Hand-over after the visit to a contract packer of wrapped bakery goods

They run their lines themselves and pay for every repair and every lost hour. They need a three-arm delta picking robot, hung above the belt, to move packs into trays. The packs keep their heading, so the tool need not turn. We expect to sell 200 a year.

What they need:
- Work zone 1,100 mm across and 250 mm high, with its top 1,000 mm below the mounting face.
- 1 kg at 10 m/s and 120 m/s² throughout the zone, and now and then 3 kg at a slower pace. Proof pull at the tool: 390 N straight down.
- Return to a place within 0.5 mm.
- Motor supply 200 V, 4.5 kW in all.
- Their frame has three M12 bolts on a 600.5 mm circle and carries 120 kg. Cables may leave only upward, through a 240 mm opening in its middle, with 450 mm free above the mounting face.
- Nothing may swing outside a 1,500 mm circle, where the guards stand.
- Their grippers fit ISO 9409-1-31.5-4-M5 and take air through a G1/8 port.
- Dry hall, 5 to 40 °C, wiped down with a damp cloth, two shifts a day.

Repairs matter most to them. Their own fitters must put a worn moving joint right in 30 minutes with hand tools. They must be able to take the whole robot down without touching its internal wiring. An arm that overruns at full speed must cost them a cheap part, not a drive.

Factory cost should stay under €9,000 without the control cabinet. We are a machine builder with a small machine shop. At this volume there is no money for moulds or dies, and we have no furnace for large parts.

---

**1. Link lengths from the zone and the guards**

I set the shoulders 200 mm from the centre, with 450 mm upper arms, 1,108 mm rods and platform joints 50 mm out. Over the whole zone the arms then swing from about 41° above level to 64° below. I allow 45° up and 85° down.

- With 350 mm arms on the same rods, an arm would have to rise 54° when the tool is at the rim on its own side.
- With 550 mm arms, the elbows alone would reach 200 + 550 = 750 mm, the guard circle's full radius.

As chosen, the outermost socket sweeps a circle of about 1,326 mm. At the rim a rod leans sideways by asin(550/1,108) = 30°, so the joints must allow more. I give them 40°.

**2. Three drives laid as a pinwheel**

Each motor and gearbox lies along its own shoulder axis, 408 mm long, beside the arm. The motor ends stay about 515 mm from the centre, well inside the elbows' circle. Right-angle gearboxes would shorten this but add a gear mesh, with its backlash and price. The cost aim settles it: catalogue inline gearboxes and catalogue servos.

**3. Speed against torque**

Three 1.5 kW, 200 V motors use the 4.5 kW. Each gives 4.8 N m rated and 14.3 N m peak at 3,000 rpm. Through 20:1 at 94 per cent, a shoulder gets 90 N m rated, 268 N m peak and 900°/s.

- Elbow speed is 15.7 rad/s × 0.45 m = 7.07 m/s. With the arms near level, the tool reaches 7.07 × cos 34.1° / sin 32.8° = 10.8 m/s.
- 25:1 would cut that to 8.6 m/s. 16:1 would be faster but leave only 72 N m continuous.
- 1 kg with platform and half the rods is about 2.2 kg. At 120 m/s² that is 264 N, which asks about 121 N m of the leading arm. Accelerating the arm and the motor's rotor takes most of the rest.

The gearbox has under 2 arcmin of backlash, which is 0.26 mm at the elbow.

**4. Shoulder bearings and hub**

Two 40 × 68 × 15 angular-contact bearings in the gearbox carry the arm, with no outer support. Peak torque means 268/0.45 = 596 N at the elbow. The front bearing sees 596 × (53.5 + 23)/23 = 2.0 kN, and with the tool at the top rim the leaning rods can also pull the elbow sideways with about 400 N. That brings another 400 × 450/23 = 7.8 kN at right angles to it, 8 kN or more together, which the gearbox maker must confirm.

The arm's slit hub is pinched on the 32 mm shaft by two M10 screws, and an end cap clamps it lengthwise. I estimate 360 + 80 = 440 N m of grip. In normal work the key only sets the angle.

**5. Light upper arms without dies**

The arm is sand cast in A356 round one core, with walls of about 4.5 mm at top and bottom. Milling it from solid would start from some 8 kg of plate to leave less than 2 kg. The foundry does the T6 treatment, since we have no furnace.

**6. Rods that do not bow too far**

Carbon tubes, 16 × 14 mm, weigh 74 g each. In aluminium the same tube would weigh 128 g. With 100 GPa, buckling starts near π² × 100,000 × 1,331/1,108² = 1,070 N, against about 230 N with 1 kg in the middle of the zone, and at most 268/(2 × 0.45 × cos 51°) = 473 N under peak torque at the top of the zone.

**7. Joints that open by hand**

Closed rod ends seldom swing 30°, and a worn one is replaced whole. Instead, a 13 mm stainless ball sits in an open acetal hemisphere, and a spring link near each end pulls a pair of rods together.

- The spring pulls 152 N. At 275 N in the rod, the resultant is atan(275/152) = 61° off the cup's axis, still inside the hemisphere.
- The link opens by 8 mm, and a cup clears its ball after 7.5 mm.
- The pull bows each rod by about 5.5 mm, so the link can also close by 3.5 mm.

**8. An overrun that costs a pin**

Each arm has two screwed steel pins under polyurethane sleeves. A pin's 10 mm stem bears peak torque, about 268/0.053 = 5 kN, and folds at a higher load. By estimate a full-speed hit puts 620 N m on a gearbox that takes 870 N m in an emergency. A solid block would save the pin and load the gears more.

**9. A base in grey iron**

One casting holds all three shoulders. Aluminium would save some 22 kg, which the 120 kg limit does not ask for, at a higher price. A weldment needs many fitted plates and more labour. Most walls are 8 mm, and the cheeks are at least 19 mm thick where the stop pins screw in.

**10. Cables up through the frame**

A 206 mm drum passes the 240 mm opening. Inside it a 42-contact socket is screwed to the base. The mating plug hangs under the lid, so lifting the lid unplugs the robot. Each motor's two cables pass a rubber grommet beside the gearbox and a clip on the motor adapter. No cable rides on the moving links. The gripper brings its own air hose.

**Making**

- Base, drum, upper arms: sand cast, then machined and painted.
- Lid, wall plates, forks: laser cut, with the forks bent.
- Grommets: laser cut from rubber sheet.
- Motor adapters and platform: milled, and the platform anodised.
- Studs, sockets, cups, bushes, the links' barrels, caps and plungers, stop pins, their sleeves and hub caps: turned.
- Nose caps: printed in nylon powder.
- Bought: motors, gearboxes, connectors, conduit, carbon tubes, screws and dowels. The springs are coiled to our sizes.

**Assembly and service**

1. Bond the rods on one jig, so that all six have the same length. Assemble the spring links.
2. Fit gearbox, adapter and motor to each cheek. Tighten the shaft clamp through the adapter.
3. Fit drum, socket and earth lead, then cables, grommets, clips, lid and wall plates.
4. Slide on the arms, draw them home with the end caps, then pinch the hubs. Fit the stop pins and sleeves.
5. Pin the links to each pair of rods and spread the pair over its balls.
6. Lock each arm with a 6 mm pin, 30° below level, and store the encoder offset.

To renew a cup, spread the pair, jack the old cup out with an M3 screw and press in a new one.

**Check against the brief**

- Zone: met for reach, 41° up and 64° down against limits of 45° and 85°. At the top rim an arm's end rises about 130 mm above the mounting face, so the frame must leave room there, which the packer has yet to confirm.
- 10 m/s: missed over much of the zone. Level moves near the middle reach 10.8 m/s. On the centre line at the top of the zone it falls to 7.07 × cos 49° / sin 31.5° = 8.9 m/s. At the top rim, in the worst level direction, it is about 6.8 m/s, and vertical moves in the middle reach about 7 m/s. Before release, gearboxes and motors, still of 1.5 kW, must be chosen that run briefly to 4,500 rpm at the same 20:1, which gives 6.8 × 4,500/3,000 = 10.2 m/s at the top rim. Straight up or down, 250 mm at 120 m/s² allows only √(120 × 0.25) = 5.5 m/s, so no more is needed there. An overrun then carries 2.25 times the energy, so the stop pins and the 620 N m on the gearbox must be worked out again. The model still has the 3,000 rpm motors, their gearboxes, and the stop pins and keyways drawn for them.
- 120 m/s² with 1 kg: missed at the rim, with an estimated 115 m/s². The middle gives 120, with nothing to spare. The faster motors also need 14.3 × 120/115 = 14.9 N m of peak torque, and a tenth more for the estimates, 16.4 N m, with no heavier rotor. That is 308 N m at the shoulder, above the drawn gearbox's rated 290 N m, so the new one must allow it. The rim must then be tested.
- 3 kg, slower: to be tested. I estimate 85 m/s² in the middle and 70 at the rim.
- 390 N proof pull: to be tested at the rim. At the centre it needs 390/3 × 0.45 = 59 N m per shoulder.
- 0.5 mm: to be tested. Backlash in the three gearboxes together can show as about 0.5 mm at the tool if their loads reverse. That alone uses up the limit, so the new gearboxes must have less of it.
- Supply: 200 V met, 4.5 kW met on average. The rated 3 × 1.5 kW is shaft power, so losses come on top, but arms that swing to and fro never give it steadily. A 10 m/s move across the middle puts 2.2 × 10²/2 = 110 J into the load and at most 3 × 62 = 186 J into the arms and rotors, at 62 J for each arm with its rotor at 3,000 rpm. It lasts 2 × 10/120 = 0.167 s, so the average is 296/0.167 = 1.8 kW, which leaves 2.7 kW for losses. Short peaks draw more, and the packer must say whether the supply bears them.
- Frame: bolt circle met, three 13 mm holes on 600.5 mm. Mass met at about 100 kg, of which the drives are 49 kg and the base an estimated 36 kg.
- Opening and headroom: met, 206 mm of 240 across and 373 mm of 450 to the top of the conduit's bend.
- Guard circle: met, under 1,350 mm of the 1,500 with the links' forks.
- Gripper face and air port: met, four M5 on 31.5 mm and G1/8 from above.
- Heading: met. Three pairs of equal rods, 100 mm apart at both ends, keep the platform from turning.
- Hall and two shifts: to be tested. Blackened screws and stop pins will rust first if left wet. They need a zinc-flake coating, which isn't in the model yet.
- Joint in 30 minutes: to be tested.
- Removal without touching internal wiring: met, by the plug under the lid.
- Overrun: to be tested.
- €9,000: not costed. Sand castings, the iron base and catalogue drives serve it. Quotes must be added up before release, with the faster drives.

Weak spots that stay open:
- At the rim, or with 3 kg at full torque, rod loads exceed the cups' full seating, and the cups wear faster. Stronger springs must be worked out, along with the bow they add to the rods.
- A steady peak torque is allowed only (90/268)² = 11 per cent of the time, so the real pick cycle needs a heat test. The packer must first give that cycle, and its effective torque must be worked out against the rated 90 N m.
- A full-speed overrun exceeds the hub's 440 N m grip. The key then takes the rest, and the arm's angle must be set again. Whether the aluminium keyway bears this at 4,500 rpm must be worked out along with the stop pins.

design.py (build123d, millimetres) builds the pieces and their assembly, and ends with product, the parts list, where each made piece names the folder of its shop programs. Part 1 of 3:

FILE: design.py
from math import acos, asin, atan2, cos, degrees, dist, pi, radians, sin, tan

from build123d import *


# ---------------------------------------------------------------- linkage
LEGS = (0, 120, 240)
SHOULDER_R, SHOULDER_DROP = 200, 183
ARM_L, ROD_L, PAIR, PLATFORM_R = 450, 1108, 100, 50
LIFT = 1.3  # the arms stand this far above level
SWING_UP, SWING_DOWN, SKEW = 45, 85, 40  # arms from level, rods sideways
WORKSPACE_D, WORKSPACE_TOP = 1100, 125  # its top, above the tool as drawn
ELBOW = (ARM_L * cos(radians(LIFT)), ARM_L * sin(radians(LIFT)))
LEAN = degrees(asin((SHOULDER_R + ELBOW[0] - PLATFORM_R) / ROD_L))
PLATFORM_DROP = SHOULDER_DROP - ELBOW[1] + ROD_L * cos(radians(LEAN))

# ---------------------------------------------------------------- screws and sheet
PITCH = {2: 0.4, 3: 0.5, 4: 0.7, 5: 0.8, 6: 1, 8: 1.25, 10: 1.5}
TAP_DRILL = {2: 1.6, 3: 2.5, 4: 3.3, 5: 4.2, 6: 5, 8: 6.8, 10: 8.5}
CLEAR = {2: 2.4, 3: 3.4, 4: 4.5, 5: 5.5, 6: 6.6, 8: 9, 10: 11}
POINT = 140  # drill point
LEAD_IN = 0.5
EDGE_BREAK = 0.4  # on the castings' cut edges that a hand or cable meets
SHEET = 2
CORNERS = ((-1, -1), (1, -1), (1, 1), (-1, 1))

# ---------------------------------------------------------------- base: z = 0 is the mounting face, the first arm points to -y
MOUNT_PCD, MOUNT_TURN, MOUNT_HOLE = 600.5, 13.5, 13
PLATE_TOP, PLATE_UNDER, PLATE_SWEEP = -5, -20, 230
EAR_X, EAR_Y, EAR_R, PAD_Y = -70, -280, 40, -234
WALL, WALL_X, BELLY_Z, SWEEP_Y = 8, -105, -222, (-131, -105)
POST_X, POST_Y, BAY_Y, WEB_X = -30, -265, -135, -68
WINDOW_Y, WINDOW_Z, WINDOW_L, WINDOW_H = -194, -61, 94, 38
CHEEK_X, CHEEK_Y, CHEEK_TOP, CHEEK_UNDER, CHEEK_HEEL_X = -25, -275, -100, -260, -9
POCKET_Y, POCKET_Z, POCKET_FLOOR_X, POCKET_CORNER = (-267, -132), (-251, -108), -47, 15
SEAT, SEAT_W, SEAT_H, SEAT_CORNER = 44, 120, 129, 11  # gearbox seat, from the arm's middle plane
CABLE_WAY_X, CABLE_WAY_Y, CABLE_WAY_Z = (-50, -27), (-138, -115), (-160, -112)  # widens from the pocket into the hollow
HATCH_Y, HATCH_Z, HATCH_W, HATCH_H, HATCH_CORNER = -24, -132, 150, 130, 10
HATCH_SINK, HATCH_GAP, HATCH_LAP = 1.5, 0.75, 19
HATCH_SCREWS = [(i * (HATCH_W / 2 - HATCH_CORNER), j * (HATCH_H / 2 - HATCH_CORNER)) for i, j in CORNERS]
EARTH_AT, EARTH_WAY, EARTH_WAY_D, LOCK_WASHER_T, LUG_T, LUG_L, LUG_BARREL_D = (-5, -45), (28, -45), 14, 0.6, 1, 15, 5.6
# Mastering: with the brake released, a 6 h6 pin through arm and cheek holds the arm 30 degrees below level while the encoder's offset is stored
ZERO_D, ZERO_R, ZERO_ANGLE = 6, 64, 30

# ---------------------------------------------------------------- overtravel stops
STOPS = [(-9.5, 67), (-35, -59.5)]  # outward and upward from the shoulder axis
BUMPER_D, BUMPER_L = 20, 30
# The pin's stem bears the drive's peak torque (5 kN) unbent, and folds at 10 to 16 kN. An arm at full speed (62 J) bends it by 18 degrees
# and puts 620 N m on the gearbox; the pin is then unscrewed and replaced. It seats on its thread's run-out, as a stud does
STOP_D, STOP_L, STOP_ROOT_R, STOP_BARB, STOP_BARB_Z, STOP_FLATS, STOP_FLAT_L = 10, 27, 1.5, 0.5, 10, 8, 5
STOP_THREAD, STOP_PITCH, STOP_THREAD_L, STOP_RUN_OUT = 14, 1.5, 18, 2

# ---------------------------------------------------------------- drum, lid, conduit
DRUM_D, DRUM_TOP, DRUM_FOOT, DRUM_FLARE, DRUM_EDGE = 206, 85, -7, 5, 3
DRUM_H = DRUM_TOP - DRUM_FOOT
DRUM_SEAT_D = DRUM_D + 2 * DRUM_FLARE + 0.3
DRUM_WALL, DRUM_FLANGE, DRUM_RIM, DRUM_BORE, DRUM_MOUTH, DRUM_PCD = 6, 8, 10, 130, 158, 144
LID_D, LID_PCD, LID_GAP, LID_HOLE = 186, 170, 0.6, 50.5
FITTING_THREAD, FITTING_PITCH, FITTING_STUB, FITTING_H, FITTING_SEAT = 50, 1.5, 13, 47, 14
CONDUIT_D, CONDUIT_ROOT, CONDUIT_BORE, CONDUIT_PITCH, CONDUIT_RIB = 48, 43.5, 40, 9.5, 6
CONDUIT_RISE, CONDUIT_BEND = 150, 100
# The base's connector, size 16B: its hood hangs on the conduit fitting, so lifting the lid unplugs the robot
CONNECTOR_L, CONNECTOR_W, CONNECTOR_H, CONNECTOR_FLANGE_L, CONNECTOR_FLANGE, CONNECTOR_BACK, HOOD_W = 93, 43, 23, 113, 5, 14, 60
HOOD_TOP, HOOD_THREAD = DRUM_H - SHEET, 14
CUT_OUT_L, CUT_OUT_W, CUT_OUT_CORNER = 82, 35, 5.5
CONNECTOR_SCREWS = [(i * 103 / 2, j * 32 / 2) for i, j in CORNERS]

# ---------------------------------------------------------------- gearbox: z = 0 is its mounting face, +z toward the motor
GEARBOX_SQ, GEARBOX_D, GEARBOX_L, GEARBOX_TAPER, GEARBOX_FLANGE, GEARBOX_PCD = 114, 132, 99, 21, 10, 130
PILOT_D, PILOT_L = 110, 13
NECK_SQ, NECK_D, NECK_L, NECK_PCD, SPIGOT_D, SPIGOT_L = 90, 100, 28.5, 84, 62, 2.5
MODULE, RING_TEETH, RING_D = 1, 72, 85
INPUT_SUN, INPUT_PLANET, INPUT_GEAR_Z, INPUT_GEAR_W = 18, 27, 83, 12
OUTPUT_SUN, OUTPUT_PLANET, OUTPUT_GEAR_Z, OUTPUT_GEAR_W = 24, 24, 51, 22
OUTPUT_RATIO = 1 + RING_TEETH / OUTPUT_SUN
INPUT_RATIO = 1 + RING_TEETH / INPUT_SUN
INPUT_ORBIT, OUTPUT_ORBIT = MODULE * (INPUT_SUN + INPUT_PLANET) / 2, MODULE * (OUTPUT_SUN + OUTPUT_PLANET) / 2
PLANET_PIN, PLANET_BORE = 10, 14
CAGE_D, CAGE_BORE, CAGE_CHEEK, CAGE_POST_D = 66, 28, 2.5, 17
OUTPUT_BEARING, OUTPUT_BEARING_Z, OUTPUT_SEAL, OUTPUT_SEAL_Z, BEARING_NUT_Z = (40, 68, 15), (2, 25), (40, 68, 7), -12, -4
INPUT_BEARING, INPUT_BEARING_Z, INPUT_SEAL, INPUT_SEAL_Z = (35, 62, 14), 104, (35, 56, 7), 120
CLAMP_Z, CLAMP_OFFSET, CLAMP_HEAD = 136, 17.5, 7
SHAFT_D, SHAFT_END, SHAFT_THREAD, KEY_W, KEY_H, KEY_L, KEY_SINK, KEY_Z = 32, -61, 24, 10, 8, 36, 5, -41  # key to DIN 6885 A

# ---------------------------------------------------------------- adapter and motor: z = 0 is the motor's flange face
ADAPTER_Z, ADAPTER_L = GEARBOX_L + NECK_L, 36.5
ADAPTER_CORNER_D, ADAPTER_RECESS, ADAPTER_FLOOR, ADAPTER_COUNTERBORE = 166, 6, 20, 11
ACCESS_THREAD, ACCESS_DEPTH, MOTOR_TAP = 14, 45, 20
MOTOR_SQ, MOTOR_PCD, MOTOR_FLANGE, MOTOR_BODY, MOTOR_RING, MOTOR_L, MOTOR_NOTCH, MOTOR_CAP_D = 130, 145, 13, 205, 211, 244, 24.5, 90
POWER_PLUG_Z, POWER_PLUG_L, POWER_PLUG_H, POWER_BOOT_L, PLUG_W = 139, 29, 15, 8, 26
ENCODER_PLUG_Z, ENCODER_PLUG_L, ENCODER_SOCKET_R, BOOT_H, BOOT_L, BOOT_TILT = 230, 24, 52, 10, 14, 25
# The power insert is oblong and the encoder's round, and their M2 screws stand differently: neither plug goes on the other's socket
POWER_INSERT, ENCODER_INSERT_D, INSERT_H, PLUG_SEAT, PLUG_TAP = (22, 13), 16, 5, 8, 5
POWER_SCREWS, ENCODER_SCREWS = [(0, -9.5), (0, 9.5)], [(-7.5, -8.5), (7.5, 8.5)]
# A motor's two cables leave the base through a grommet in the pocket's upper corner, and are clipped to the adapter
LOOM_D, GROMMET_AT, GROMMET_Z, GROMMET_T, GROMMET_TIGHT = 17, (-55.5, 56), 53, 10, 1
CLIP_Y, CLIP_Z, CLIP_SLOPE, CLIP_W, CLIP_WALL, CLIP_FOOT, CLIP_REACH, CLIP_TAP = 21, 27, 18, 12, 3, 1.6, 18, 10
MOTOR_SHAFT_D, MOTOR_SHAFT_L, MOTOR_PILOT_L = 22, 55, 5
STATOR_D, STATOR_BORE, STATOR_Z, STATOR_L, SLOTS, SLOT_R, SLOT_SIZE, POLES = 112, 62, 50, 60, 12, 41, (14, 10), 10
FRONT_BEARING, FRONT_BEARING_Z, REAR_BEARING, REAR_BEARING_Z = (25, 52, 15), 6, (20, 47, 14), 191
MOTOR_SEAL, MOTOR_SEAL_Z = (25, 42, 7), -4
BRAKE_SHAFT_D, BRAKE_DISC_Z, BRAKE_DISC_T, BRAKE_COIL_R, BRAKE_COIL_Z, END_WALL_Z = 25, 150, 4, (28, 40), 166, 189
ENCODER_D, ENCODER_SHAFT_D, ENCODER_DISC_Z, ENCODER_BOARD_Z = 56, 9, 224, 229

# ---------------------------------------------------------------- upper arm: x outward, y up, z along the shoulder axis
ARM_W, ARM_DRAFT, HUB_D, HUB_W, HUB_FACE_D, BOSS_D, BOSS_W, BOSS_BLEND = 42, 1, 80, 44, 60, 20, 54, 4
ARM_ROOT, CROWN, BROW, THROAT = 32, (396, 64.5), (449.5, 31), (420, 17)
NOSE_ANGLE, NOSE_L = degrees(atan2(BROW[1] - CROWN[1], BROW[0] - CROWN[0])), dist(CROWN, BROW)
FLUTE_FROM, FLUTE_TO, FLUTE_W, FLUTE_DEPTH = (105, 10), (394, 39.5), 29, 2
EYE_AT, EYE_L, EYE_W, EYE_ANGLE = (426.5, 30), 24, 17, -45
ARM_WALL, ROOM_W, ROOM_CORNER, ROOM_FROM, ROOM_TO, CORE_HOLE_AT, CORE_HOLE_D = 4.5, 29, 3, 85, 408, FLUTE_FROM, 22
NOSE_STOCK = 2.5  # the nose is milled in one set-up with the eye, which leaves a strap of 3.8 between them
# The root is solid, and scalloped on the cheek's side, so that it strikes only the outer half of each stop pin
SCALLOPS, SCALLOP_D, SCALLOP_Z = [(51, 48), (59, -37)], 32, 12
MOUTH_FROM, MOUTH_TO, MOUTH_GAP = 5, 21, 1.2  # core opening along the nose, as cast; glue fills the gap to the cap's spigot
KEYWAY_TO = SHAFT_D / 2 + 3.3  # DIN 6885
# Two M10 10.9 at 45 N m pinch the slit hub on the shaft and carry 360 N m at a friction of 0.12, the cap's screw 80 more;
# their washers press with 103 MPa, and the key only sets the angle
SLIT_W, PINCH_R, PINCH_Z, PINCH_SEAT, PINCH_WASHER, PINCH_TAP, LEDGE_X, LEDGE_R = 2, 25, 10.5, 34, 2, 22.5, 14.5, 25
PINCH_TURN = -15  # lug, slit and screws are turned about the shaft, so that the heads lie behind the hub
HUB_CAP_D, HUB_CAP_T, HUB_CAP_SPIGOT, HUB_CAP_SINK = 48, 4, 4, 22.4  # countersink for ISO 10642 M10

# ---------------------------------------------------------------- ball joints and rods: the origin is the ball's centre
BALL_D, BALL_PLAY, STUD_NECK, STUD_BLEND, STUD_CONE, STUD_COLLAR, STUD_FLATS = 13, 0.04, 6.5, 2, (8.5, 14), 13.5, 11
STUD_L, STUD_FLAT_Z, STUD_THREAD, STUD_TAP = (PAIR - BOSS_W) / 2, (10.5, 20.5), 15, 22.5
STUD_FLANGE_D, STUD_FLANGE = 16, 2
# A fitted shank locates the ball and takes the bending, 85 MPa under 360 N; the M8 behind it is set at 11 N m, 65 MPa under the flange
STUD_SHANK_D, STUD_SHANK_L, STUD_PLAY, STUD_ROOT_R, STUD_SEAT_L = 10, 5, 0.02, 0.4, 6
RELIEF_D, RELIEF_L, RELIEF_R = 6.2, 2.5, 0.75  # behind an M8 thread
CUP_D, CUP_DEPTH, CUP_LIP, CUP_CORNER, CUP_TIGHT, CUP_VENT = 16, 8, 1, 4, 0.06, 1.2
BEAD, BEAD_Z, BEAD_W, BEAD_GROOVE_D, EJECTOR_D = 0.15, -2.2, 1.5, 16.5, 3  # the cup's bead clicks into a groove, and an M3 screw jacks it out
HEAD_D, HEAD_BLEND, SHANK_D, SOCKET_L, SCOOP = 22, 12, 17, 50, (17, 28)
TUBE_D, TUBE_BORE, GLUE_GAP, TANG_L, TANG_BORE, TANG_BORE_L = 16, 14, 0.1, 22, 9, 30
END_GAP = 0.5  # glue between tube and shoulder: the bonding jig sets a rod's length and the clocking of its sockets
TUBE_L = ROD_L - 2 * (SOCKET_L + END_GAP)

# ---------------------------------------------------------------- spring links
LINK_AT, PIVOT_D, PIVOT_BORE, PIVOT_L = 31.5, 3, 3.03, 28  # the pin slips in with a removable retaining compound
FORK_T, FORK_W, FORK_PAD_D, FORK_GAP, FORK_REACH, FORK_BEND = 3, 9, 14, 22.2, 21.5, 3
BUSH_D, BUSH_TIGHT, BUSH_BORE, BUSH_FLANGE_D, BUSH_FLANGE, BUSH_L = 6, 0.05, 3.15, 8, 2.4, 3  # its flange is captive between fork and socket
BARREL_D, BARREL_L, BARREL_CAP_L, BARREL_GROOVE_Z, BARREL_GROOVE = 20, 50, 3.5, 45.5, (1, 0.3)
BARREL_FLATS, BARREL_FLAT_L, PLUNGER_FLATS = 18, 5, 13  # for spanners
BARREL_BORE, BARREL_FLOOR, BARREL_THREAD, BARREL_PITCH, BARREL_TAP = 15, 7, 16, 1, 9
CAP_SPIGOT, CAP_RELIEF_D, CAP_RELIEF_L = 6, 14.4, 1.5
PLUNGER_D, PLUNGER_PLAY, PLUNGER_HEAD_D, PLUNGER_HEAD, PLUNGER_TAP = 8, 0.06, 14.6, 2.5, 9
# 152 N as fitted and 228 N when spread: a ball stays seated up to 275 N in its rod, and 1 kg at 120 m/s2 gives 230 N in mid-workspace
SPRING_WIRE, SPRING_D, SPRING_COILS, SPRING_FREE, SPRING_FITTED = 2, 14.4, 9, 47, 31
SPREAD, PLUNGER_STEP_D = 8, 9.6  # the plunger's step meets the cap; a cup clears its ball after 7.5
SPRING_Z = BARREL_L - CAP_SPIGOT - SPRING_FITTED  # the room behind the plunger's head lets the link follow the rods' bow and the cups' wear
PLUNGER_L = PAIR - 2 * FORK_REACH - SPRING_Z

# ---------------------------------------------------------------- platform
PLATFORM_T, PLATFORM_REACH, PLATFORM_CORNER, PLATFORM_BLEND = 16, 59, 2, 12
# Tool face to ISO 9409-1-31.5-4-M5, with a G1/8 air port from above
TOOL_PCD, TOOL_TAP, TOOL_RECESS_D, TOOL_RECESS, TOOL_PIN = 31.5, 8, 20, 3, 5
PORT_D, PORT_PITCH, PORT_DRILL = 9.728, 0.907, 8.8

LOW = (Align.CENTER, Align.CENTER, Align.MIN)
HIGH = (Align.CENTER, Align.CENTER, Align.MAX)
SHOULDER = Plane((0, -SHOULDER_R, -SHOULDER_DROP), x_dir=(0, -1, 0), z_dir=(-1, 0, 0))
HATCH = Plane((WALL_X + HATCH_SINK, HATCH_Y, HATCH_Z), x_dir=(0, -1, 0), z_dir=(-1, 0, 0))
POWER_SOCKET = Pos(-MOTOR_SQ / 2, 0, POWER_PLUG_Z) * Rot(0, -90, 0)
ENCODER_SOCKET = Pos(-ENCODER_SOCKET_R, 0, ENCODER_PLUG_Z) * Rot(0, -90, 0)
POWER_EXIT = Pos(-POWER_PLUG_L / 2 - POWER_BOOT_L, 0, POWER_PLUG_H / 2) * Rot(0, -90, 0)
ENCODER_EXIT = Pos(0, 0, BOOT_H) * Rot(0, BOOT_TILT - 90, 0) * Pos(0, 0, BOOT_L)
LUG_EXIT = Pos(0, LUG_L, LUG_BARREL_D / 2) * Rot(-90, 0, 0)
CLIP_SEAT = Pos(-MOTOR_SQ / 2, CLIP_Y, CLIP_Z) * Rot(0, -90, 0) * Rot(0, 0, -CLIP_SLOPE)
CLIP_EYE = Pos(0, CLIP_REACH, LOOM_D / 2 + CLIP_WALL) * Rot(0, 90, 0)
NOSE = Pos(*CROWN) * Rot(0, 0, NOSE_ANGLE) * Rot(-90, 0, 0)


# ================================================================ sketches and features
def polar(r, angle):
    return r * cos(radians(angle)), r * sin(radians(angle))


def bolt_circle(d, count, start=0):
    return [polar(d / 2, start + 360 * i / count) for i in range(count)]


def threefold(corners):
    """The corners of one leg, repeated for all three."""
    return [(x * cos(a) - y * sin(a), x * sin(a) + y * cos(a), *r) for a in map(radians, LEGS) for x, y, *r in corners]


def outline(corners, plane=Plane.XY):
    """A sketch through corners (x, y), or (x, y, radius) where a corner is rounded."""
    spots = [Vector(c[0], c[1]) for c in corners]
    with BuildSketch(plane) as sketch:
        with BuildLine():
            ends = []
            for i, (corner, spot) in enumerate(zip(corners, spots)):
                if len(corner) == 2:
                    ends.append((spot, spot))
                    continue
                back, on = (spots[i - 1] - spot).normalized(), (spots[(i + 1) % len(spots)] - spot).normalized()
                half, radius = acos(back.dot(on)) / 2, corner[2]
                ends.append((spot + back * (radius / tan(half)), spot + on * (radius / tan(half))))
                ThreePointArc(ends[-1][0], spot + (back + on).normalized() * (radius / sin(half) - radius), ends[-1][1])
            for (_, a), (b, _) in zip(ends, ends[1:] + ends[:1]):
                if (a - b).length > 1e-6:
                    Line(a, b)
        make_face()
    return sketch.sketch


def oblong(xs, ys, radius):
    return [(xs[0], ys[0], radius), (xs[1], ys[0], radius), (xs[1], ys[1], radius), (xs[0], ys[1], radius)]


def spin(corners, mode=Mode.ADD):
    """Revolves a half section (radius, z) about the z axis."""
    revolve(outline(corners, Plane.XZ), Axis.Z, mode=mode)


def steps(start, *lengths, mode=Mode.ADD):
    """A stepped shaft or bore along z from start: (diameter, z at which it ends), ..."""
    corners = [(0, start)]
    for d, end in lengths:
        corners += [(d / 2, corners[-1][1]), (d / 2, end)]
    spin(corners + [(0, corners[-1][1])], mode)


def point_length(d):
    return d / 2 / tan(radians(POINT / 2))


def drill_depth(d, thread):
    return thread + 3 * PITCH[d]


def tapped_hole(d, thread, drilled=None):
    """The room of a blind tapped hole that runs down from z = 0."""
    core, drilled = TAP_DRILL[d], drilled or drill_depth(d, thread)
    with BuildPart() as hole:
        spin([(0, 0), (d / 2, 0), (d / 2, -thread), (core / 2, -thread), (core / 2, -drilled), (0, -drilled - point_length(core))])
    return hole.part


def stud_hole():
    """The room of a ball stud's seat and thread, down from z = 0; it meets that of the opposite stud."""
    threaded, r, floor = tapped_hole(8, STUD_TAP, BOSS_W / 2 + 1), STUD_SHANK_D / 2, -STUD_SEAT_L
    with BuildPart() as hole:
        add(threaded)
        spin([(0, 0), (r + LEAD_IN, 0), (r, -LEAD_IN), (r, floor), (0, floor - point_length(STUD_SHANK_D))])
    return hole.part


def spanner_flats(across, z0, z1):
    with Locations((0, 0, z0)), PolarLocations(across, 2, 90):
        Box(across, across, z1 - z0, align=LOW, mode=Mode.SUBTRACT)


def notched_square(side, notch, radius, edge):
    a, b = side / 2, side / 2 - notch
    quarter = [(a, b, edge), (b, b, radius), (b, a, edge)]
    return [(x * c - y * s, x * s + y * c, r) for c, s in ((1, 0), (0, 1), (-1, 0), (0, -1)) for x, y, r in quarter]


def gear(teeth, z, turn=0, ring=False):
    """A 20 degree involute gear with a tooth on +x; for a ring, the room inside its teeth."""
    pitch_r = MODULE * teeth / 2
    base_r = pitch_r * cos(radians(20))
    root, tip, thinner = (pitch_r - 0.8 * MODULE, pitch_r + 1.2 * MODULE, -0.04) if ring else (pitch_r - 1.25 * MODULE, pitch_r + 0.9 * MODULE, 0.04)
    foot = max(root, base_r)

    def involute(r):
        return tan(acos(base_r / r)) - acos(base_r / r)

    def flank(r, tooth, side):
        half = (pi * MODULE / 4 - thinner) / pitch_r + involute(pitch_r) - involute(max(r, foot))
        return polar(r, turn + 360 * tooth / teeth + side * degrees(half))

    with BuildSketch(Plane.XY.offset(z)) as sketch:
        with BuildLine():
            edges = []
            for i in range(teeth):
                for side in (-1, 1):
                    edges.append(Edge.make_three_point_arc(flank(foot, i, side), flank(pitch_r, i, side), flank(tip, i, side)))
                    if foot > root:
                        edges.append(Edge.make_line(flank(root, i, side), flank(foot, i, side)))
                edges += [Edge.make_line(flank(tip, i, -1), flank(tip, i, 1)), Edge.make_line(flank(root, i, 1), flank(root, i + 1, -1))]
            add(edges)
        make_face()
    return sketch.sketch


def raise_by(sketch, height, mode=Mode.ADD):
    extrude(sketch, amount=height, dir=(0, 0, 1), mode=mode)


def at_height(z):
    return Plane.XY.offset(z)


# ================================================================ base
def on_next_wall(x, distance):
    """The y at x on the next leg's wall plane, which lies that distance from the centre."""
    return (x * cos(radians(60)) - distance) / sin(radians(60))


def ear_corners():
    return [(EAR_X - EAR_R, EAR_Y - EAR_R, EAR_R), (EAR_X + EAR_R, EAR_Y - EAR_R, EAR_R)]


def plate_corners():
    return threefold(ear_corners() + [(POST_X, on_next_wall(POST_X, EAR_R - EAR_X), PLATE_SWEEP)])


def seat_corners():
    return oblong((-SEAT_W / 2, SEAT_W / 2), (-SEAT_H / 2, SEAT_H / 2), SEAT_CORNER)


def hatch_corners(grow=0):
    w, h = HATCH_W / 2 + grow, HATCH_H / 2 + grow
    return oblong((-w, w), (-h, h), HATCH_CORNER + max(grow, 0))


def cut_out_corners(grow=0):
    x, y = CUT_OUT_L / 2 + grow, CUT_OUT_W / 2 + grow
    return oblong((-x, x), (-y, y), CUT_OUT_CORNER)


def mounting_pad():
    with BuildPart() as pad:
        back = PAD_Y - PLATE_TOP
        raise_by(outline(ear_corners() + [(EAR_X + EAR_R, back), (EAR_X - EAR_R, back)], at_height(2 * PLATE_TOP)), -2 * PLATE_TOP)
        chamfer(pad.edges().group_by(Axis.Z)[-1].sort_by(Axis.Y)[-1], -PLATE_TOP)
    return pad.part


def ear_blend():
    """The fillet between a post and the ear that it carries."""
    corners = [(-4, 0), (0, 0, 3), (0, -4), (1, -4), (1, 1), (-4, 1)]
    with BuildPart() as blend:
        extrude(outline([(POST_Y + y, PLATE_UNDER + z, *r) for y, z, *r in corners], Plane.YZ.offset(WEB_X)), amount=33, both=True)
    return blend.part


def cheek():
    """The box that holds one gearbox; its underside sweeps up into the belly."""
    proud = CHEEK_X - POST_X - WALL_X
    with BuildPart() as box:
        side = [(-90, CHEEK_TOP), (CHEEK_Y, CHEEK_TOP, 9), (CHEEK_Y, CHEEK_UNDER + 22), (CHEEK_Y + 9, CHEEK_UNDER),
                (SWEEP_Y[0], CHEEK_UNDER, 28), (SWEEP_Y[1], BELLY_Z, 28), (-80, BELLY_Z), (-80, BELLY_Z + WALL)]
        extrude(outline(side, Plane.YZ.offset(WALL_X)), amount=CHEEK_HEEL_X - WALL_X, dir=(1, 0, 0))
        fillet(box.edges().group_by(Axis.X)[0], 2)
        swept_by_arm = [(CHEEK_X, CHEEK_Y - 5), (0, CHEEK_Y - 5), (0, on_next_wall(0, proud)), (CHEEK_X, on_next_wall(CHEEK_X, proud), 20)]
        raise_by(outline(swept_by_arm, at_height(CHEEK_UNDER)), CHEEK_TOP - CHEEK_UNDER, Mode.SUBTRACT)
    return box.part


def leg_hollows():
    """What is cored out of one leg: a bay on each side of the web, its window, the gearbox pocket, the relief at the arm, the hatch."""
    with BuildPart() as bays:
        for side in (-1, 1):
            floor = Plane.YZ.offset(WEB_X + side * WALL / 2)
            extrude(outline(oblong((POST_Y + WALL, BAY_Y - 2 - 2 * side), (CHEEK_TOP, PLATE_UNDER), 4), floor), amount=45, dir=(side, 0, 0))
        fillet(bays.edges().filter_by_position(Axis.X, WEB_X - WALL, WEB_X + WALL), 3)
        with BuildSketch(Plane.YZ.offset(WEB_X)):
            with Locations((WINDOW_Y, WINDOW_Z)):
                SlotOverall(WINDOW_L, WINDOW_H)
        extrude(amount=WALL, both=True)
        fillet(bays.edges(Select.NEW), 2.5)
    with BuildPart() as pocket:
        extrude(outline(oblong(POCKET_Y, POCKET_Z, POCKET_CORNER), Plane.YZ.offset(POCKET_FLOOR_X)), amount=POCKET_FLOOR_X - WALL_X + 1, dir=(-1, 0, 0))
        fillet(pocket.edges().group_by(Axis.X)[-1], 3)
    with BuildPart() as relief:
        with BuildSketch(SHOULDER.offset(-CHEEK_X - 1)):
            with Locations((8, 8)):
                RectangleRounded(110, 106, 10)
        extrude(amount=5, taper=40)
        fillet(relief.edges().group_by(Axis.X)[0], 3)
    with BuildPart() as hatch:
        extrude(outline(hatch_corners(-HATCH_LAP), HATCH), amount=WALL, both=True)
    return [bays.part, pocket.part, relief.part, hatch.part]


def base_room():
    """The hollow middle, and a cable way to each gearbox pocket"""
    inner, end = WALL_X + WALL, POCKET_Y[1] + WALL
    way = [outline(oblong((inner, x), CABLE_WAY_Z, 8), Plane.XZ.offset(-y)) for x, y in zip(CABLE_WAY_X, CABLE_WAY_Y)]
    with BuildPart() as room:
        plan = threefold([(inner, end, 6), (2 * (end * sin(radians(60)) - inner), end, 20)])
        raise_by(outline(plan, at_height(BELLY_Z + WALL)), PLATE_UNDER - BELLY_Z - WALL)
        fillet(room.edges().group_by(Axis.Z)[0] + room.edges().group_by(Axis.Z)[-1], 3)
        for leg in LEGS:
            loft([mouth.rotate(Axis.Z, leg) for mouth in way], ruled=True)
    return room.part


def base_casting():
    """The base before any machining, without its stock."""
    pad, blend, box, hollows, room = mounting_pad(), ear_blend(), cheek(), leg_hollows(), base_room()
    with BuildPart() as casting:
        raise_by(outline(plate_corners(), at_height(PLATE_UNDER)), PLATE_TOP - PLATE_UNDER)
        fillet(casting.edges().group_by(Axis.Z)[0], 4.5)
        fillet(casting.edges().group_by(Axis.Z)[-1], 3)
        walls = threefold([(WALL_X, POST_Y, 2), (POST_X, POST_Y, 2), (POST_X, on_next_wall(POST_X, -WALL_X))])
        raise_by(outline(walls, at_height(BELLY_Z)), PLATE_UNDER + WALL - BELLY_Z)
        with PolarLocations(0, len(LEGS)):
            add(pad)
            add(blend)
            add(box)
            for hollow in hollows:
                add(hollow, mode=Mode.SUBTRACT)
        add(room, mode=Mode.SUBTRACT)
    return casting.part


def make_base():
    casting = base_casting()
    with BuildPart() as base:
        add(casting)
        # The rims of drum seat, cut-out and plate seats are broken like the pads, and drawn square
        steps(DRUM_FOOT, (DRUM_SEAT_D, 0), mode=Mode.SUBTRACT)
        with Locations(*bolt_circle(MOUNT_PCD, 3, -90 - MOUNT_TURN)):
            Hole(MOUNT_HOLE / 2, 1 - PLATE_UNDER)
        chamfer((base.edges(Select.NEW) + base.edges().group_by(Axis.Z)[-1]).filter_by(GeomType.CIRCLE), EDGE_BREAK)
        with Locations(*bolt_circle(DRUM_PCD, 6), EARTH_AT):
            Hole(5 / 2, 1 - PLATE_UNDER)
        # Panel face for a bulkhead housing of size 16B
        raise_by(outline(cut_out_corners(), at_height(PLATE_UNDER)), -PLATE_UNDER, Mode.SUBTRACT)
        with Locations(*CONNECTOR_SCREWS):
            Hole(4 / 2, 1 - PLATE_UNDER)
        with Locations((*EARTH_WAY, DRUM_FOOT)):
            CounterSinkHole(EARTH_WAY_D / 2, EARTH_WAY_D / 2 + LEAD_IN, -PLATE_UNDER, 90)
        for leg in LEGS:
            seat, hatch = (Plane(Rot(0, 0, leg) * plane.location) for plane in (SHOULDER.offset(SEAT), HATCH))
            extrude(outline(seat_corners(), seat), amount=WALL, dir=seat.z_dir, mode=Mode.SUBTRACT)
            extrude(outline(hatch_corners(HATCH_GAP), hatch), amount=SHEET, dir=hatch.z_dir, mode=Mode.SUBTRACT)
            with Locations(seat):
                CounterSinkHole(PILOT_D / 2, PILOT_D / 2 + LEAD_IN, SEAT + CHEEK_X + 3, 90)
                with Locations(*bolt_circle(GEARBOX_PCD, 4, 45)):
                    Hole(8 / 2, SEAT + CHEEK_X + 1)
                with Locations(*STOPS):
                    Hole(STOP_THREAD / 2, SEAT + CHEEK_X + 1)
                with Locations(polar(ZERO_R, -ZERO_ANGLE)):
                    Hole(ZERO_D / 2, SEAT + CHEEK_X + 1)
            with Locations(hatch), Locations(*HATCH_SCREWS):
                Hole(3 / 2, WALL)
    return base.part


def drum_section():
    r, land = DRUM_D / 2, PLATE_TOP - DRUM_FOOT
    inner, recess, foot, bore, mouth = r - DRUM_WALL, LID_D / 2 + LID_GAP, r + DRUM_FLARE, DRUM_BORE / 2, DRUM_MOUTH / 2
    ledge, under, e = DRUM_H - SHEET, DRUM_H - DRUM_RIM, EDGE_BREAK
    return [(bore, e), (bore + e, 0), (foot - LEAD_IN, 0), (foot, LEAD_IN), (foot, land - e), (foot - e, land), (r, land, DRUM_FLARE - e),
            (r, DRUM_H, DRUM_EDGE), (recess + e, DRUM_H), (recess, DRUM_H - e), (recess, ledge), (mouth + e, ledge), (mouth, ledge - e),
            (mouth, under + e), (mouth + e, under), (inner, under, 5), (inner, DRUM_FLANGE, 5), (bore + e, DRUM_FLANGE), (bore, DRUM_FLANGE - e)]


def make_drum():
    with BuildPart() as drum:
        spin(drum_section())
        with Locations(*bolt_circle(DRUM_PCD, 6)):
            Hole(CLEAR[5] / 2, DRUM_FLANGE)
        with Locations(at_height(DRUM_H)), Locations(*bolt_circle(LID_PCD, 6)):
            Hole(3 / 2, DRUM_RIM)
    return drum.part


def make_lid():
    with BuildPart() as lid:
        with BuildSketch():
            Circle(LID_D / 2)
            Circle(LID_HOLE / 2, mode=Mode.SUBTRACT)  # for an M50 conduit fitting
            with Locations(*bolt_circle(LID_PCD, 6)):
                Circle(CLEAR[3] / 2, mode=Mode.SUBTRACT)
        extrude(amount=SHEET)
    return lid.part


def make_wall_plate():
    with BuildPart() as plate:
        raise_by(outline(hatch_corners()), SHEET)
        with Locations(*HATCH_SCREWS):
            Hole(CLEAR[3] / 2)
    return plate.part


def connector_face(play=0):
    """The socket's keyed collar and its two guide pins."""
    x, y = CUT_OUT_L / 2 + play, CUT_OUT_W / 2 + play
    with BuildPart() as face:
        raise_by(outline([(-x, -y, 3), (x, -y, 3), (x, y - 8), (x - 8, y), (-x, y, 3)], at_height(CONNECTOR_H)), 14 + play)
        chamfer(face.edges().group_by(Axis.Z)[-1], 1)
        with Locations((0, 0, CONNECTOR_H)), PolarLocations(CUT_OUT_L / 2 - 5, 2):
            Cylinder(2 + play, 26 + play, align=LOW)
        chamfer(face.edges().group_by(Axis.Z)[-1], 1.5)
    return face.part


def make_base_connector():
    """Bulkhead housing with its four modules, whose contacts are left out"""
    face = connector_face()
    with BuildPart() as connector:
        for length, width, height in ((CONNECTOR_FLANGE_L, CONNECTOR_W, CONNECTOR_FLANGE), (CONNECTOR_L, CONNECTOR_W, CONNECTOR_H), (60, CUT_OUT_W - 1, -CONNECTOR_BACK)):
            with BuildSketch():
                RectangleRounded(length, width, 4)
            extrude(amount=height)
        add(face)
        with Locations(*CONNECTOR_SCREWS):
            Hole(CLEAR[4] / 2)
    return connector.part


def make_cabinet_plug():
    """The hood with its modules, drawn solid"""
    face = connector_face(0.2)
    with BuildPart() as hood:
        with BuildSketch(at_height(CONNECTOR_H)):
            RectangleRounded(CONNECTOR_L, HOOD_W, 8)
        extrude(amount=HOOD_TOP - CONNECTOR_H)
        add(face, mode=Mode.SUBTRACT)
        steps(HOOD_TOP - HOOD_THREAD, (FITTING_THREAD, HOOD_TOP), mode=Mode.SUBTRACT)
    return hood.part


def grommet_outline():
    wall, roof, edge = -SHOULDER_R - POCKET_Y[1] - GROMMET_TIGHT, POCKET_Z[1] + SHOULDER_DROP + GROMMET_TIGHT, 35
    with BuildSketch() as sketch:
        add(outline([(wall, edge), (-edge, edge), (-edge, roof), (wall, roof, POCKET_CORNER + GROMMET_TIGHT)]))
        Circle(GEARBOX_D / 2 - GROMMET_TIGHT, mode=Mode.SUBTRACT)
    return sketch.sketch


def make_grommet():
    """Wedged between pocket and gearbox; with it pulled out, the motor's plugs pass the corner. The knife slit to its hole is left out"""
    with BuildPart() as grommet:
        raise_by(grommet_outline(), GROMMET_T)
        with Locations(GROMMET_AT):
            Hole(LOOM_D / 2)
    return grommet.part


def make_cable_clip():
    with BuildPart() as clip:  # DIN 3016-1, rubber lined
        half = CLIP_W / 2
        raise_by(outline([(-half, -half, half), (half, -half, half), (half, CLIP_REACH), (-half, CLIP_REACH)]), CLIP_FOOT)
        Hole(5.3 / 2)
        with Locations(CLIP_EYE):
            Cylinder(LOOM_D / 2 + CLIP_WALL, CLIP_W + 2)
            Hole(LOOM_D / 2)
    return clip.part


def make_conduit_fitting():
    with BuildPart() as fitting:
        spin([(0, -FITTING_STUB), (FITTING_THREAD / 2, -FITTING_STUB), (FITTING_THREAD / 2, 0), (31, 0), (31, 8, 1), (29, 8), (29, 12),
              (32, 12, 1), (32, FITTING_H, 5), (0, FITTING_H)])
        steps(-FITTING_STUB, (CONDUIT_BORE, FITTING_SEAT), (CONDUIT_D, FITTING_H), mode=Mode.SUBTRACT)
        claw, bore = FITTING_SEAT + 2 * CONDUIT_PITCH - (CONDUIT_PITCH - CONDUIT_RIB) / 2, CONDUIT_D / 2
        spin([(bore, claw), (bore - 0.7, claw), (bore, claw + 3)])  # catches behind the second rib
        with Locations((0, 0, 29)), PolarLocations(32, 12, 15):
            Box(1.6, 7, 24, mode=Mode.SUBTRACT)
    return fitting.part


def make_conduit():
    with BuildPart() as conduit:
        with BuildLine(Plane.YZ) as path:
            Line((0, 0), (0, CONDUIT_RISE))
            CenterArc((-CONDUIT_BEND, CONDUIT_RISE), CONDUIT_BEND, 0, 90)
        way = path.wire()
        with BuildSketch():
            Circle(CONDUIT_ROOT / 2)
            Circle(CONDUIT_BORE / 2, mode=Mode.SUBTRACT)
        sweep(path=way)
        ribs = [(i + 0.5) * CONDUIT_PITCH / way.length for i in range(int(way.length / CONDUIT_PITCH))]
        with BuildSketch(*[Plane(way @ t, x_dir=(1, 0, 0), z_dir=way % t) for t in ribs]):
            Circle(CONDUIT_D / 2)
            Circle(CONDUIT_BORE / 2 + 0.8, mode=Mode.SUBTRACT)
        extrude(amount=CONDUIT_RIB / 2, both=True)
    return conduit.part


def stop_pin_section():
    r, barb, thread = STOP_D / 2, STOP_D / 2 + STOP_BARB, STOP_THREAD / 2
    return [(0, STOP_L), (r - LEAD_IN, STOP_L), (r, STOP_L - LEAD_IN), (r, STOP_BARB_Z + 3), (barb, STOP_BARB_Z + 1), (barb, STOP_BARB_Z), (r, STOP_BARB_Z),
            (r, STOP_RUN_OUT, STOP_ROOT_R), (thread, STOP_RUN_OUT), (thread, 1 - STOP_THREAD_L), (thread - 1, -STOP_THREAD_L), (0, -STOP_THREAD_L)]


def make_stop_pin():
    with BuildPart() as pin:
        spin(stop_pin_section())
        spanner_flats(STOP_FLATS, STOP_L - STOP_FLAT_L, STOP_L)
    return pin.part


def bumper_section():
    bore, groove, skirt, catch, step = STOP_D / 2, STOP_D / 2 + STOP_BARB, STOP_THREAD / 2 + 0.25, STOP_BARB_Z - 0.2, STOP_RUN_OUT + STOP_ROOT_R
    return [(0, BUMPER_L), (BUMPER_D / 2, BUMPER_L, 1), (BUMPER_D / 2, 0), (skirt, 0), (skirt, step), (bore, step), (bore, catch), (groove, catch),
            (groove, STOP_BARB_Z + 3), (bore, STOP_BARB_Z + 3), (bore, STOP_L + LEAD_IN), (0, STOP_L + LEAD_IN)]


def make_bumper():
    with BuildPart() as bumper:
        spin(bumper_section())
    return bumper.part


# ================================================================ standard parts
def socket_screw(section, key, top):
    with BuildPart() as screw:
        spin(section)
        with BuildSketch(at_height(top)):
            RegularPolygon(key / 2, 6, major_radius=False)
        extrude(amount=-0.6 * key, mode=Mode.SUBTRACT)
    return screw.part


def screw_tip(d, length):
    return [(d / 2, PITCH[d] / 2 - length), ((d - PITCH[d]) / 2, -length), (0, -length)]


def make_cap_screw(d, length):
    r, key = {2: (1.9, 1.5), 3: (2.75, 2.5), 4: (3.5, 3), 5: (4.25, 4), 6: (5, 5), 8: (6.5, 6), 10: (8, 8)}[d]  # ISO 4762
    return socket_screw([(0, d), (r - d / 10, d), (r, 0.9 * d), (r, 0), (d / 2, 0)] + screw_tip(d, length), key, d)


def make_fork_screw():
    return socket_screw([(0, 2.2), (2.4, 2.2, 2), (3.8, 0.5), (3.8, 0), (2, 0)] + screw_tip(4, 10), 2.5, 2.2)  # ISO 7380 M4x10


def make_hub_screw():
    return socket_screw([(0, 0), (HUB_CAP_SINK / 2, 0), (5, 5 - HUB_CAP_SINK / 2)] + screw_tip(10, 30), 6, 0)  # ISO 10642 M10x30


def make_access_plug():
    return socket_screw([(0, 0), (5, 0)] + screw_tip(10, 10), 5, 0)  # ISO 4026 M10x10


def make_washer(bore, outside, thickness):
    with BuildPart() as washer:  # ISO 7089
        Cylinder(outside / 2, thickness, align=LOW)
        Hole(bore / 2)
    return washer.part


def make_lock_washer():
    with BuildPart() as washer:  # DIN 6798 A M5, pressed flat
        Cylinder(10 / 2, LOCK_WASHER_T, align=LOW)
        Hole(5.3 / 2)
        with PolarLocations(10 / 2, 11):
            Box(2.6, 0.6, 2, mode=Mode.SUBTRACT)
    return washer.part


def make_earth_lug():
    with BuildPart() as lug:  # DIN 46234 5-6
        Cylinder(10 / 2, LUG_T, align=LOW)
        Box(3, LUG_L, LUG_T, align=(Align.CENTER, Align.MIN, Align.MIN))
        Hole(5.3 / 2)
        with Locations(LUG_EXIT):
            Cylinder(LUG_BARREL_D / 2, 6, align=HIGH)
            Hole(3.4 / 2, 6)
    return lug.part


def make_key():
    with BuildPart() as key:
        with BuildSketch(Plane.YZ):
            SlotOverall(KEY_L, KEY_W, rotation=90)
        extrude(amount=KEY_H)
    return key.part


def make_inner_ring(bore, outside, width):
    middle, ball = (bore + outside) / 4, 0.14 * (outside - bore)
    with BuildPart() as ring:
        spin(oblong((bore / 2, middle - 0.6 * ball), (0, width), 0.5))
        with Locations((0, 0, width / 2)):
            Torus(middle, ball + 0.04, mode=Mode.SUBTRACT)
    return ring.part


def make_outer_ring(bore, outside, width):
    """With its row of balls, drawn as one ring"""
    middle, ball = (bore + outside) / 4, 0.14 * (outside - bore)
    with BuildPart() as ring:
        spin(oblong((middle + 0.6 * ball, outside / 2), (0, width), 0.5))
        with Locations((0, 0, width / 2)):
            Torus(middle, ball)
    return ring.part


def make_lip_seal(bore, outside, width):
    lip, rim = bore / 2 - 0.6, outside / 2  # the lip is drawn free, and the shaft spreads it
    with BuildPart() as seal:
        spin([(rim, 0), (rim, width), (rim - 1.5, width), (rim - 1.5, 1.5), (lip + 3, 1.5), (lip + 2, width - 1), (lip, width - 2), (lip + 1.5, 0)])
    return seal.part


# ================================================================ gearbox, a bought unit
def make_gearbox_housing():
    shoulder = GEARBOX_L - GEARBOX_TAPER
    with BuildPart() as housing:
        spin([(0, 0), (74, 0), (74, GEARBOX_FLANGE), (GEARBOX_D / 2, GEARBOX_FLANGE), (GEARBOX_D / 2, shoulder), (NECK_D / 2, GEARBOX_L), (0, GEARBOX_L)])
        side = [(GEARBOX_SQ / 2, 0), (GEARBOX_SQ / 2, shoulder), (NECK_SQ / 2, GEARBOX_L)]
        for plane in (Plane.XZ, Plane.YZ):
            extrude(outline(side + [(-x, z) for x, z in reversed(side)], plane), amount=GEARBOX_SQ, both=True, mode=Mode.INTERSECT)
        with Locations(*bolt_circle(GEARBOX_PCD, 4, 45)):
            Hole(CLEAR[8] / 2)
            with Locations((0, 0, GEARBOX_FLANGE)):
                Cylinder(9, GEARBOX_L, align=LOW, mode=Mode.SUBTRACT)
        spin([(0, 0), (PILOT_D / 2 - 0.015, 0), (PILOT_D / 2 - 0.015, 1 - PILOT_L), (PILOT_D / 2 - 1, -PILOT_L), (0, -PILOT_L)])
        seat, width = OUTPUT_BEARING[1:]
        steps(-PILOT_L, (seat, OUTPUT_BEARING_Z[0] + width), (seat - 6, OUTPUT_BEARING_Z[1]), (seat, OUTPUT_BEARING_Z[1] + width),
              (78, OUTPUT_GEAR_Z), (RING_D, GEARBOX_L), mode=Mode.SUBTRACT)
    return housing.part


def make_ring_gear():
    with BuildPart() as ring:
        steps(OUTPUT_GEAR_Z, (RING_D, GEARBOX_L))
        raise_by(gear(RING_TEETH, OUTPUT_GEAR_Z, ring=True), GEARBOX_L, Mode.SUBTRACT)
    return ring.part

def make_input_housing():
    hole = tapped_hole(6, 13)
    with BuildPart() as housing:
        with BuildSketch(at_height(GEARBOX_L)):
            Circle(NECK_D / 2)
            Rectangle(NECK_SQ, NECK_SQ, mode=Mode.INTERSECT)
        extrude(amount=NECK_L)
        steps(ADAPTER_Z, (SPIGOT_D - 0.04, ADAPTER_Z + SPIGOT_L))
        chamfer(housing.edges().group_by(Axis.Z)[-1], LEAD_IN)
        steps(GEARBOX_L, (INPUT_BEARING[1], INPUT_BEARING_Z + INPUT_BEARING[2]), (INPUT_SEAL[1], ADAPTER_Z + SPIGOT_L), mode=Mode.SUBTRACT)
        with Locations(at_height(ADAPTER_Z)), Locations(*bolt_circle(NECK_PCD, 4, 45)):
            add(hole, mode=Mode.SUBTRACT)
    return housing.part


def make_output_carrier():
    """A cage: three posts between the planets carry a second cheek, which holds the pins' far ends"""
    hole, key = tapped_hole(10, SHAFT_THREAD), make_key()
    back, cheek_z = OUTPUT_BEARING_Z[1] + OUTPUT_BEARING[2], OUTPUT_GEAR_Z + OUTPUT_GEAR_W + 0.2
    with BuildPart() as carrier:
        steps(SHAFT_END, (SHAFT_D - 0.01, HUB_W / 2 - SEAT), (OUTPUT_BEARING[0], back), (48, back + 1), (CAGE_D, OUTPUT_GEAR_Z - 0.2))
        chamfer(carrier.edges().group_by(Axis.Z)[0], 1)
        planet_pins(OUTPUT_ORBIT, OUTPUT_GEAR_Z, OUTPUT_GEAR_W)
        with Locations((0, 0, cheek_z)), PolarLocations(OUTPUT_ORBIT, 3, 60):
            Cylinder(CAGE_POST_D / 2, OUTPUT_GEAR_W + 0.4, align=HIGH)
        steps(cheek_z, (CAGE_D, cheek_z + CAGE_CHEEK))
        steps(cheek_z, (CAGE_BORE, cheek_z + CAGE_CHEEK), mode=Mode.SUBTRACT)
        with Locations(Pos(0, 0, SHAFT_END) * Rot(180, 0, 0)):
            add(hole, mode=Mode.SUBTRACT)
        with Locations((SHAFT_D / 2 - KEY_SINK, 0, KEY_Z)):
            add(key, mode=Mode.SUBTRACT)
    return carrier.part


def make_bearing_nut():
    """Preloads the two output bearings."""
    with BuildPart() as nut:
        steps(BEARING_NUT_Z, (52, OUTPUT_BEARING_Z[0]))
        Hole(OUTPUT_BEARING[0] / 2)
        with PolarLocations(26, 4):
            Box(4, 6, 20, mode=Mode.SUBTRACT)
    return nut.part


def planet_pins(orbit, z, width):
    with Locations((0, 0, z - 0.2)), PolarLocations(orbit, 3):
        Cylinder(PLANET_PIN / 2, width + 0.4, align=LOW)
        with Locations((0, 0, width + 0.4)):
            Cylinder(PLANET_BORE / 2 + 1.5, 1.2, align=LOW)


def make_first_carrier():
    """Carries the input planets, and is the sun of the output stage."""
    with BuildPart() as carrier:
        raise_by(gear(OUTPUT_SUN, OUTPUT_GEAR_Z, 180 / OUTPUT_SUN), OUTPUT_GEAR_W + 3)
        steps(OUTPUT_GEAR_Z + OUTPUT_GEAR_W + 3, (62, INPUT_GEAR_Z - 0.2))
        planet_pins(INPUT_ORBIT, INPUT_GEAR_Z, INPUT_GEAR_W)
    return carrier.part


def make_planet(teeth, width):
    with BuildPart() as planet:
        raise_by(gear(teeth, 0), width)
        Hole(PLANET_BORE / 2 + 0.02)
    return planet.part


def make_needle_cage(width):
    """Its needles roll between pin and planet; drawn as a sleeve that goes with the pin"""
    with BuildPart() as cage:
        Cylinder(PLANET_BORE / 2, width, align=LOW)
        Hole(PLANET_PIN / 2)
    return cage.part


def make_input_hub():
    """The first sun, with the slit collar that grips the motor's shaft."""
    with BuildPart() as hub:
        raise_by(gear(INPUT_SUN, INPUT_GEAR_Z), GEARBOX_L + 1 - INPUT_GEAR_Z)
        steps(GEARBOX_L + 1, (42, INPUT_BEARING_Z), (INPUT_BEARING[0], CLAMP_Z - 7), (52, CLAMP_Z + 7))
        steps(ADAPTER_Z + ADAPTER_L - MOTOR_SHAFT_L - 2, (MOTOR_SHAFT_D, CLAMP_Z + 7), mode=Mode.SUBTRACT)
        with Locations((0, -CLAMP_OFFSET, CLAMP_Z)):
            Box(1.5, 20, 14, mode=Mode.SUBTRACT)
        with Locations(Pos(CLAMP_HEAD, -CLAMP_OFFSET, CLAMP_Z) * Rot(0, 90, 0)):
            Cylinder(5.3, 20, align=LOW, mode=Mode.SUBTRACT)
            Hole(CLEAR[6] / 2, CLAMP_HEAD)
            Hole(6 / 2, 30)
    return hub.part


def adapter_outline():
    with BuildSketch() as sketch:
        Rectangle(MOTOR_SQ, MOTOR_SQ)
        Circle(ADAPTER_CORNER_D / 2, mode=Mode.INTERSECT)
    return sketch.sketch


def access_holes():
    """The two mouths through which a key reaches the clamp screw, in the adapter's frame."""
    return [Rot(0, 0, turn) * Pos(MOTOR_SQ / 2, -CLAMP_OFFSET, CLAMP_Z - ADAPTER_Z) * Rot(0, 90, 0) for turn in (0, 180)]


def make_adapter():
    motor_hole, access, clip_hole = tapped_hole(8, MOTOR_TAP), tapped_hole(10, ACCESS_THREAD, ACCESS_DEPTH), tapped_hole(5, CLIP_TAP)
    floor, bore, pilot = ADAPTER_L - ADAPTER_RECESS, SPIGOT_D / 2, PILOT_D / 2
    with BuildPart() as adapter:
        raise_by(adapter_outline(), ADAPTER_L)
        # Face for a 130 mm servo frame: pilot 110, four M8 on 145
        spin([(0, 0), (bore + LEAD_IN, 0), (bore, LEAD_IN), (bore, floor), (pilot, floor), (pilot, ADAPTER_L - LEAD_IN),
              (pilot + LEAD_IN, ADAPTER_L), (0, ADAPTER_L)], Mode.SUBTRACT)
        with Locations(at_height(ADAPTER_L)):
            with Locations(*bolt_circle(MOTOR_PCD, 4, 45)):
                add(motor_hole, mode=Mode.SUBTRACT)
            with Locations(*bolt_circle(NECK_PCD, 4, 45)):
                CounterBoreHole(CLEAR[6] / 2, ADAPTER_COUNTERBORE / 2, ADAPTER_L - ADAPTER_FLOOR)
        with Locations(*access_holes()):
            add(access, mode=Mode.SUBTRACT)
        with Locations(CLIP_SEAT):
            add(clip_hole, mode=Mode.SUBTRACT)
    return adapter.part


# ================================================================ servo motor, a bought unit
def make_motor_flange():
    back = FRONT_BEARING_Z + FRONT_BEARING[2]
    with BuildPart() as flange:
        with BuildSketch():
            RectangleRounded(MOTOR_SQ - 1, MOTOR_SQ - 1, 7)
        extrude(amount=MOTOR_FLANGE)
        steps(-MOTOR_PILOT_L, (PILOT_D - 0.04, 1), (STATOR_D, MOTOR_FLANGE + 4), (62, back))
        chamfer(flange.edges().group_by(Axis.Z)[0], LEAD_IN)
        steps(-MOTOR_PILOT_L, (MOTOR_SEAL[1], FRONT_BEARING_Z), (FRONT_BEARING[1], back), mode=Mode.SUBTRACT)
        with Locations(*bolt_circle(MOTOR_PCD, 4, 45)):
            Hole(CLEAR[8] / 2)
    return flange.part


def make_motor_housing():
    insert, hole = power_insert(), tapped_hole(2, PLUG_TAP)
    with BuildPart() as housing:
        raise_by(outline(notched_square(MOTOR_SQ, MOTOR_NOTCH, 11, 3), at_height(MOTOR_FLANGE)), MOTOR_BODY - MOTOR_FLANGE)
        fillet(housing.edges().group_by(Axis.Z)[-1], 2)
        spin([(0, MOTOR_BODY), (53, MOTOR_BODY), (49.5, MOTOR_BODY + 2), (49.5, MOTOR_RING, 1), (0, MOTOR_RING)])
        steps(MOTOR_FLANGE, (STATOR_D, END_WALL_Z), (REAR_BEARING[1], REAR_BEARING_Z + REAR_BEARING[2]), (40, MOTOR_RING), mode=Mode.SUBTRACT)
        with Locations(POWER_SOCKET):
            add(insert)
            with Locations(*POWER_SCREWS):
                add(hole, mode=Mode.SUBTRACT)
    return housing.part


def power_insert():
    """Stands out of the motor's power socket; one corner is cut as a key."""
    x, y = (size / 2 for size in POWER_INSERT)
    with BuildPart() as insert:
        raise_by(outline([(-x, -y), (x, -y), (x, y - 3), (x - 3, y), (-x, y)]), INSERT_H)
    return insert.part


def encoder_insert():
    """Stands out of the encoder's socket; it has a keyway."""
    with BuildPart() as insert:
        Cylinder(ENCODER_INSERT_D / 2, INSERT_H, align=LOW)
        with Locations((ENCODER_INSERT_D / 2, 0)):
            Box(4, 3, INSERT_H, align=LOW, mode=Mode.SUBTRACT)
    return insert.part


def make_stator():
    with BuildPart() as stator:
        with BuildSketch(at_height(STATOR_Z)):
            Circle(STATOR_D / 2)
            Circle(STATOR_BORE / 2, mode=Mode.SUBTRACT)
            with PolarLocations(SLOT_R, SLOTS):
                Rectangle(*SLOT_SIZE, mode=Mode.SUBTRACT)
            with PolarLocations(STATOR_BORE / 2, SLOTS):
                Rectangle(8, 2.5, mode=Mode.SUBTRACT)
        extrude(amount=STATOR_L)
    return stator.part


def make_winding():
    with BuildPart() as winding:
        with Locations((0, 0, STATOR_Z + STATOR_L / 2)), PolarLocations(SLOT_R, SLOTS):
            Box(*SLOT_SIZE, STATOR_L + 12)
        for z in (STATOR_Z - 17, STATOR_Z + STATOR_L + 2):
            spin(oblong((SLOT_R - 8, SLOT_R + 9), (z, z + 15), 4))
    return winding.part


def make_rotor():
    with BuildPart() as rotor:
        steps(-MOTOR_SHAFT_L, (MOTOR_SHAFT_D, -MOTOR_PILOT_L), (FRONT_BEARING[0], FRONT_BEARING_Z + FRONT_BEARING[2]), (30, STATOR_Z),
              (STATOR_BORE - 8, STATOR_Z + STATOR_L), (BRAKE_SHAFT_D, REAR_BEARING_Z), (REAR_BEARING[0], MOTOR_RING), (ENCODER_SHAFT_D, ENCODER_BOARD_Z))
        chamfer(rotor.edges().group_by(Axis.Z)[0], 1)
        with BuildSketch(at_height(STATOR_Z)):  # the magnets, drawn in one with the shaft
            Circle(STATOR_BORE / 2 - 0.6)
            with PolarLocations(STATOR_BORE / 2, POLES):
                Rectangle(7, 3, mode=Mode.SUBTRACT)
        extrude(amount=STATOR_L)
    return rotor.part


def make_brake():
    """End plate, armature and magnet body, drawn released."""
    front, back = BRAKE_DISC_Z - 0.2, BRAKE_DISC_Z + BRAKE_DISC_T + 0.2
    with BuildPart() as brake:
        steps(front - 4, (96, front))
        steps(back, (96, back + 6), (88, back + 7), (96, END_WALL_Z))
        with Locations((0, 0, front)), PolarLocations(43, 3):
            Cylinder(4, back - front, align=LOW)
        steps(front - 4, (42, END_WALL_Z), mode=Mode.SUBTRACT)
        spin(oblong(BRAKE_COIL_R, (BRAKE_COIL_Z, END_WALL_Z + 1), 1), Mode.SUBTRACT)
    return brake.part


def make_brake_coil():
    with BuildPart() as coil:
        spin(oblong(BRAKE_COIL_R, (BRAKE_COIL_Z, END_WALL_Z), 1))
    return coil.part


def make_brake_disc():
    with BuildPart() as disc:
        steps(BRAKE_DISC_Z - 5, (38, BRAKE_DISC_Z), (76, BRAKE_DISC_Z + BRAKE_DISC_T), (38, BRAKE_DISC_Z + 10))
        Hole(BRAKE_SHAFT_D / 2, MOTOR_L)
    return disc.part


def make_encoder_body():
    with BuildPart() as body:
        steps(MOTOR_RING, (70, MOTOR_RING + 3), (ENCODER_D, ENCODER_BOARD_Z))
        steps(MOTOR_RING, (22, ENCODER_DISC_Z - 3), (ENCODER_D - 6, ENCODER_BOARD_Z), mode=Mode.SUBTRACT)
    return body.part


def make_encoder_disc():
    with BuildPart() as disc:
        steps(MOTOR_RING, (15, ENCODER_DISC_Z), (ENCODER_D - 10, ENCODER_DISC_Z + 1.5), (15, ENCODER_BOARD_Z + 2))
        Hole(ENCODER_SHAFT_D / 2, MOTOR_L)
    return disc.part


def make_encoder_board():
    with BuildPart() as board:
        Cylinder(ENCODER_D / 2, 1.6, align=LOW)
        Hole(11)
        with Locations((0, 0, 1.6)):
            with PolarLocations(19, 1, 90):  # line driver
                Box(6, 11, 2, align=LOW)
            with PolarLocations(20, 2, 180, 170):  # capacitors
                Box(4.3, 7.3, 2.8, align=LOW)
            with PolarLocations(20, 3, -25, 75):  # trimmers
                Cylinder(2.4, 2, align=LOW)
            with PolarLocations(21, 3, 125, 39):  # transistors
                Box(3, 1.6, 1.1, align=LOW)
        with Locations((18, 0, 0)):  # read head
            Box(7, 9, 2.5, align=HIGH)
    return board.part
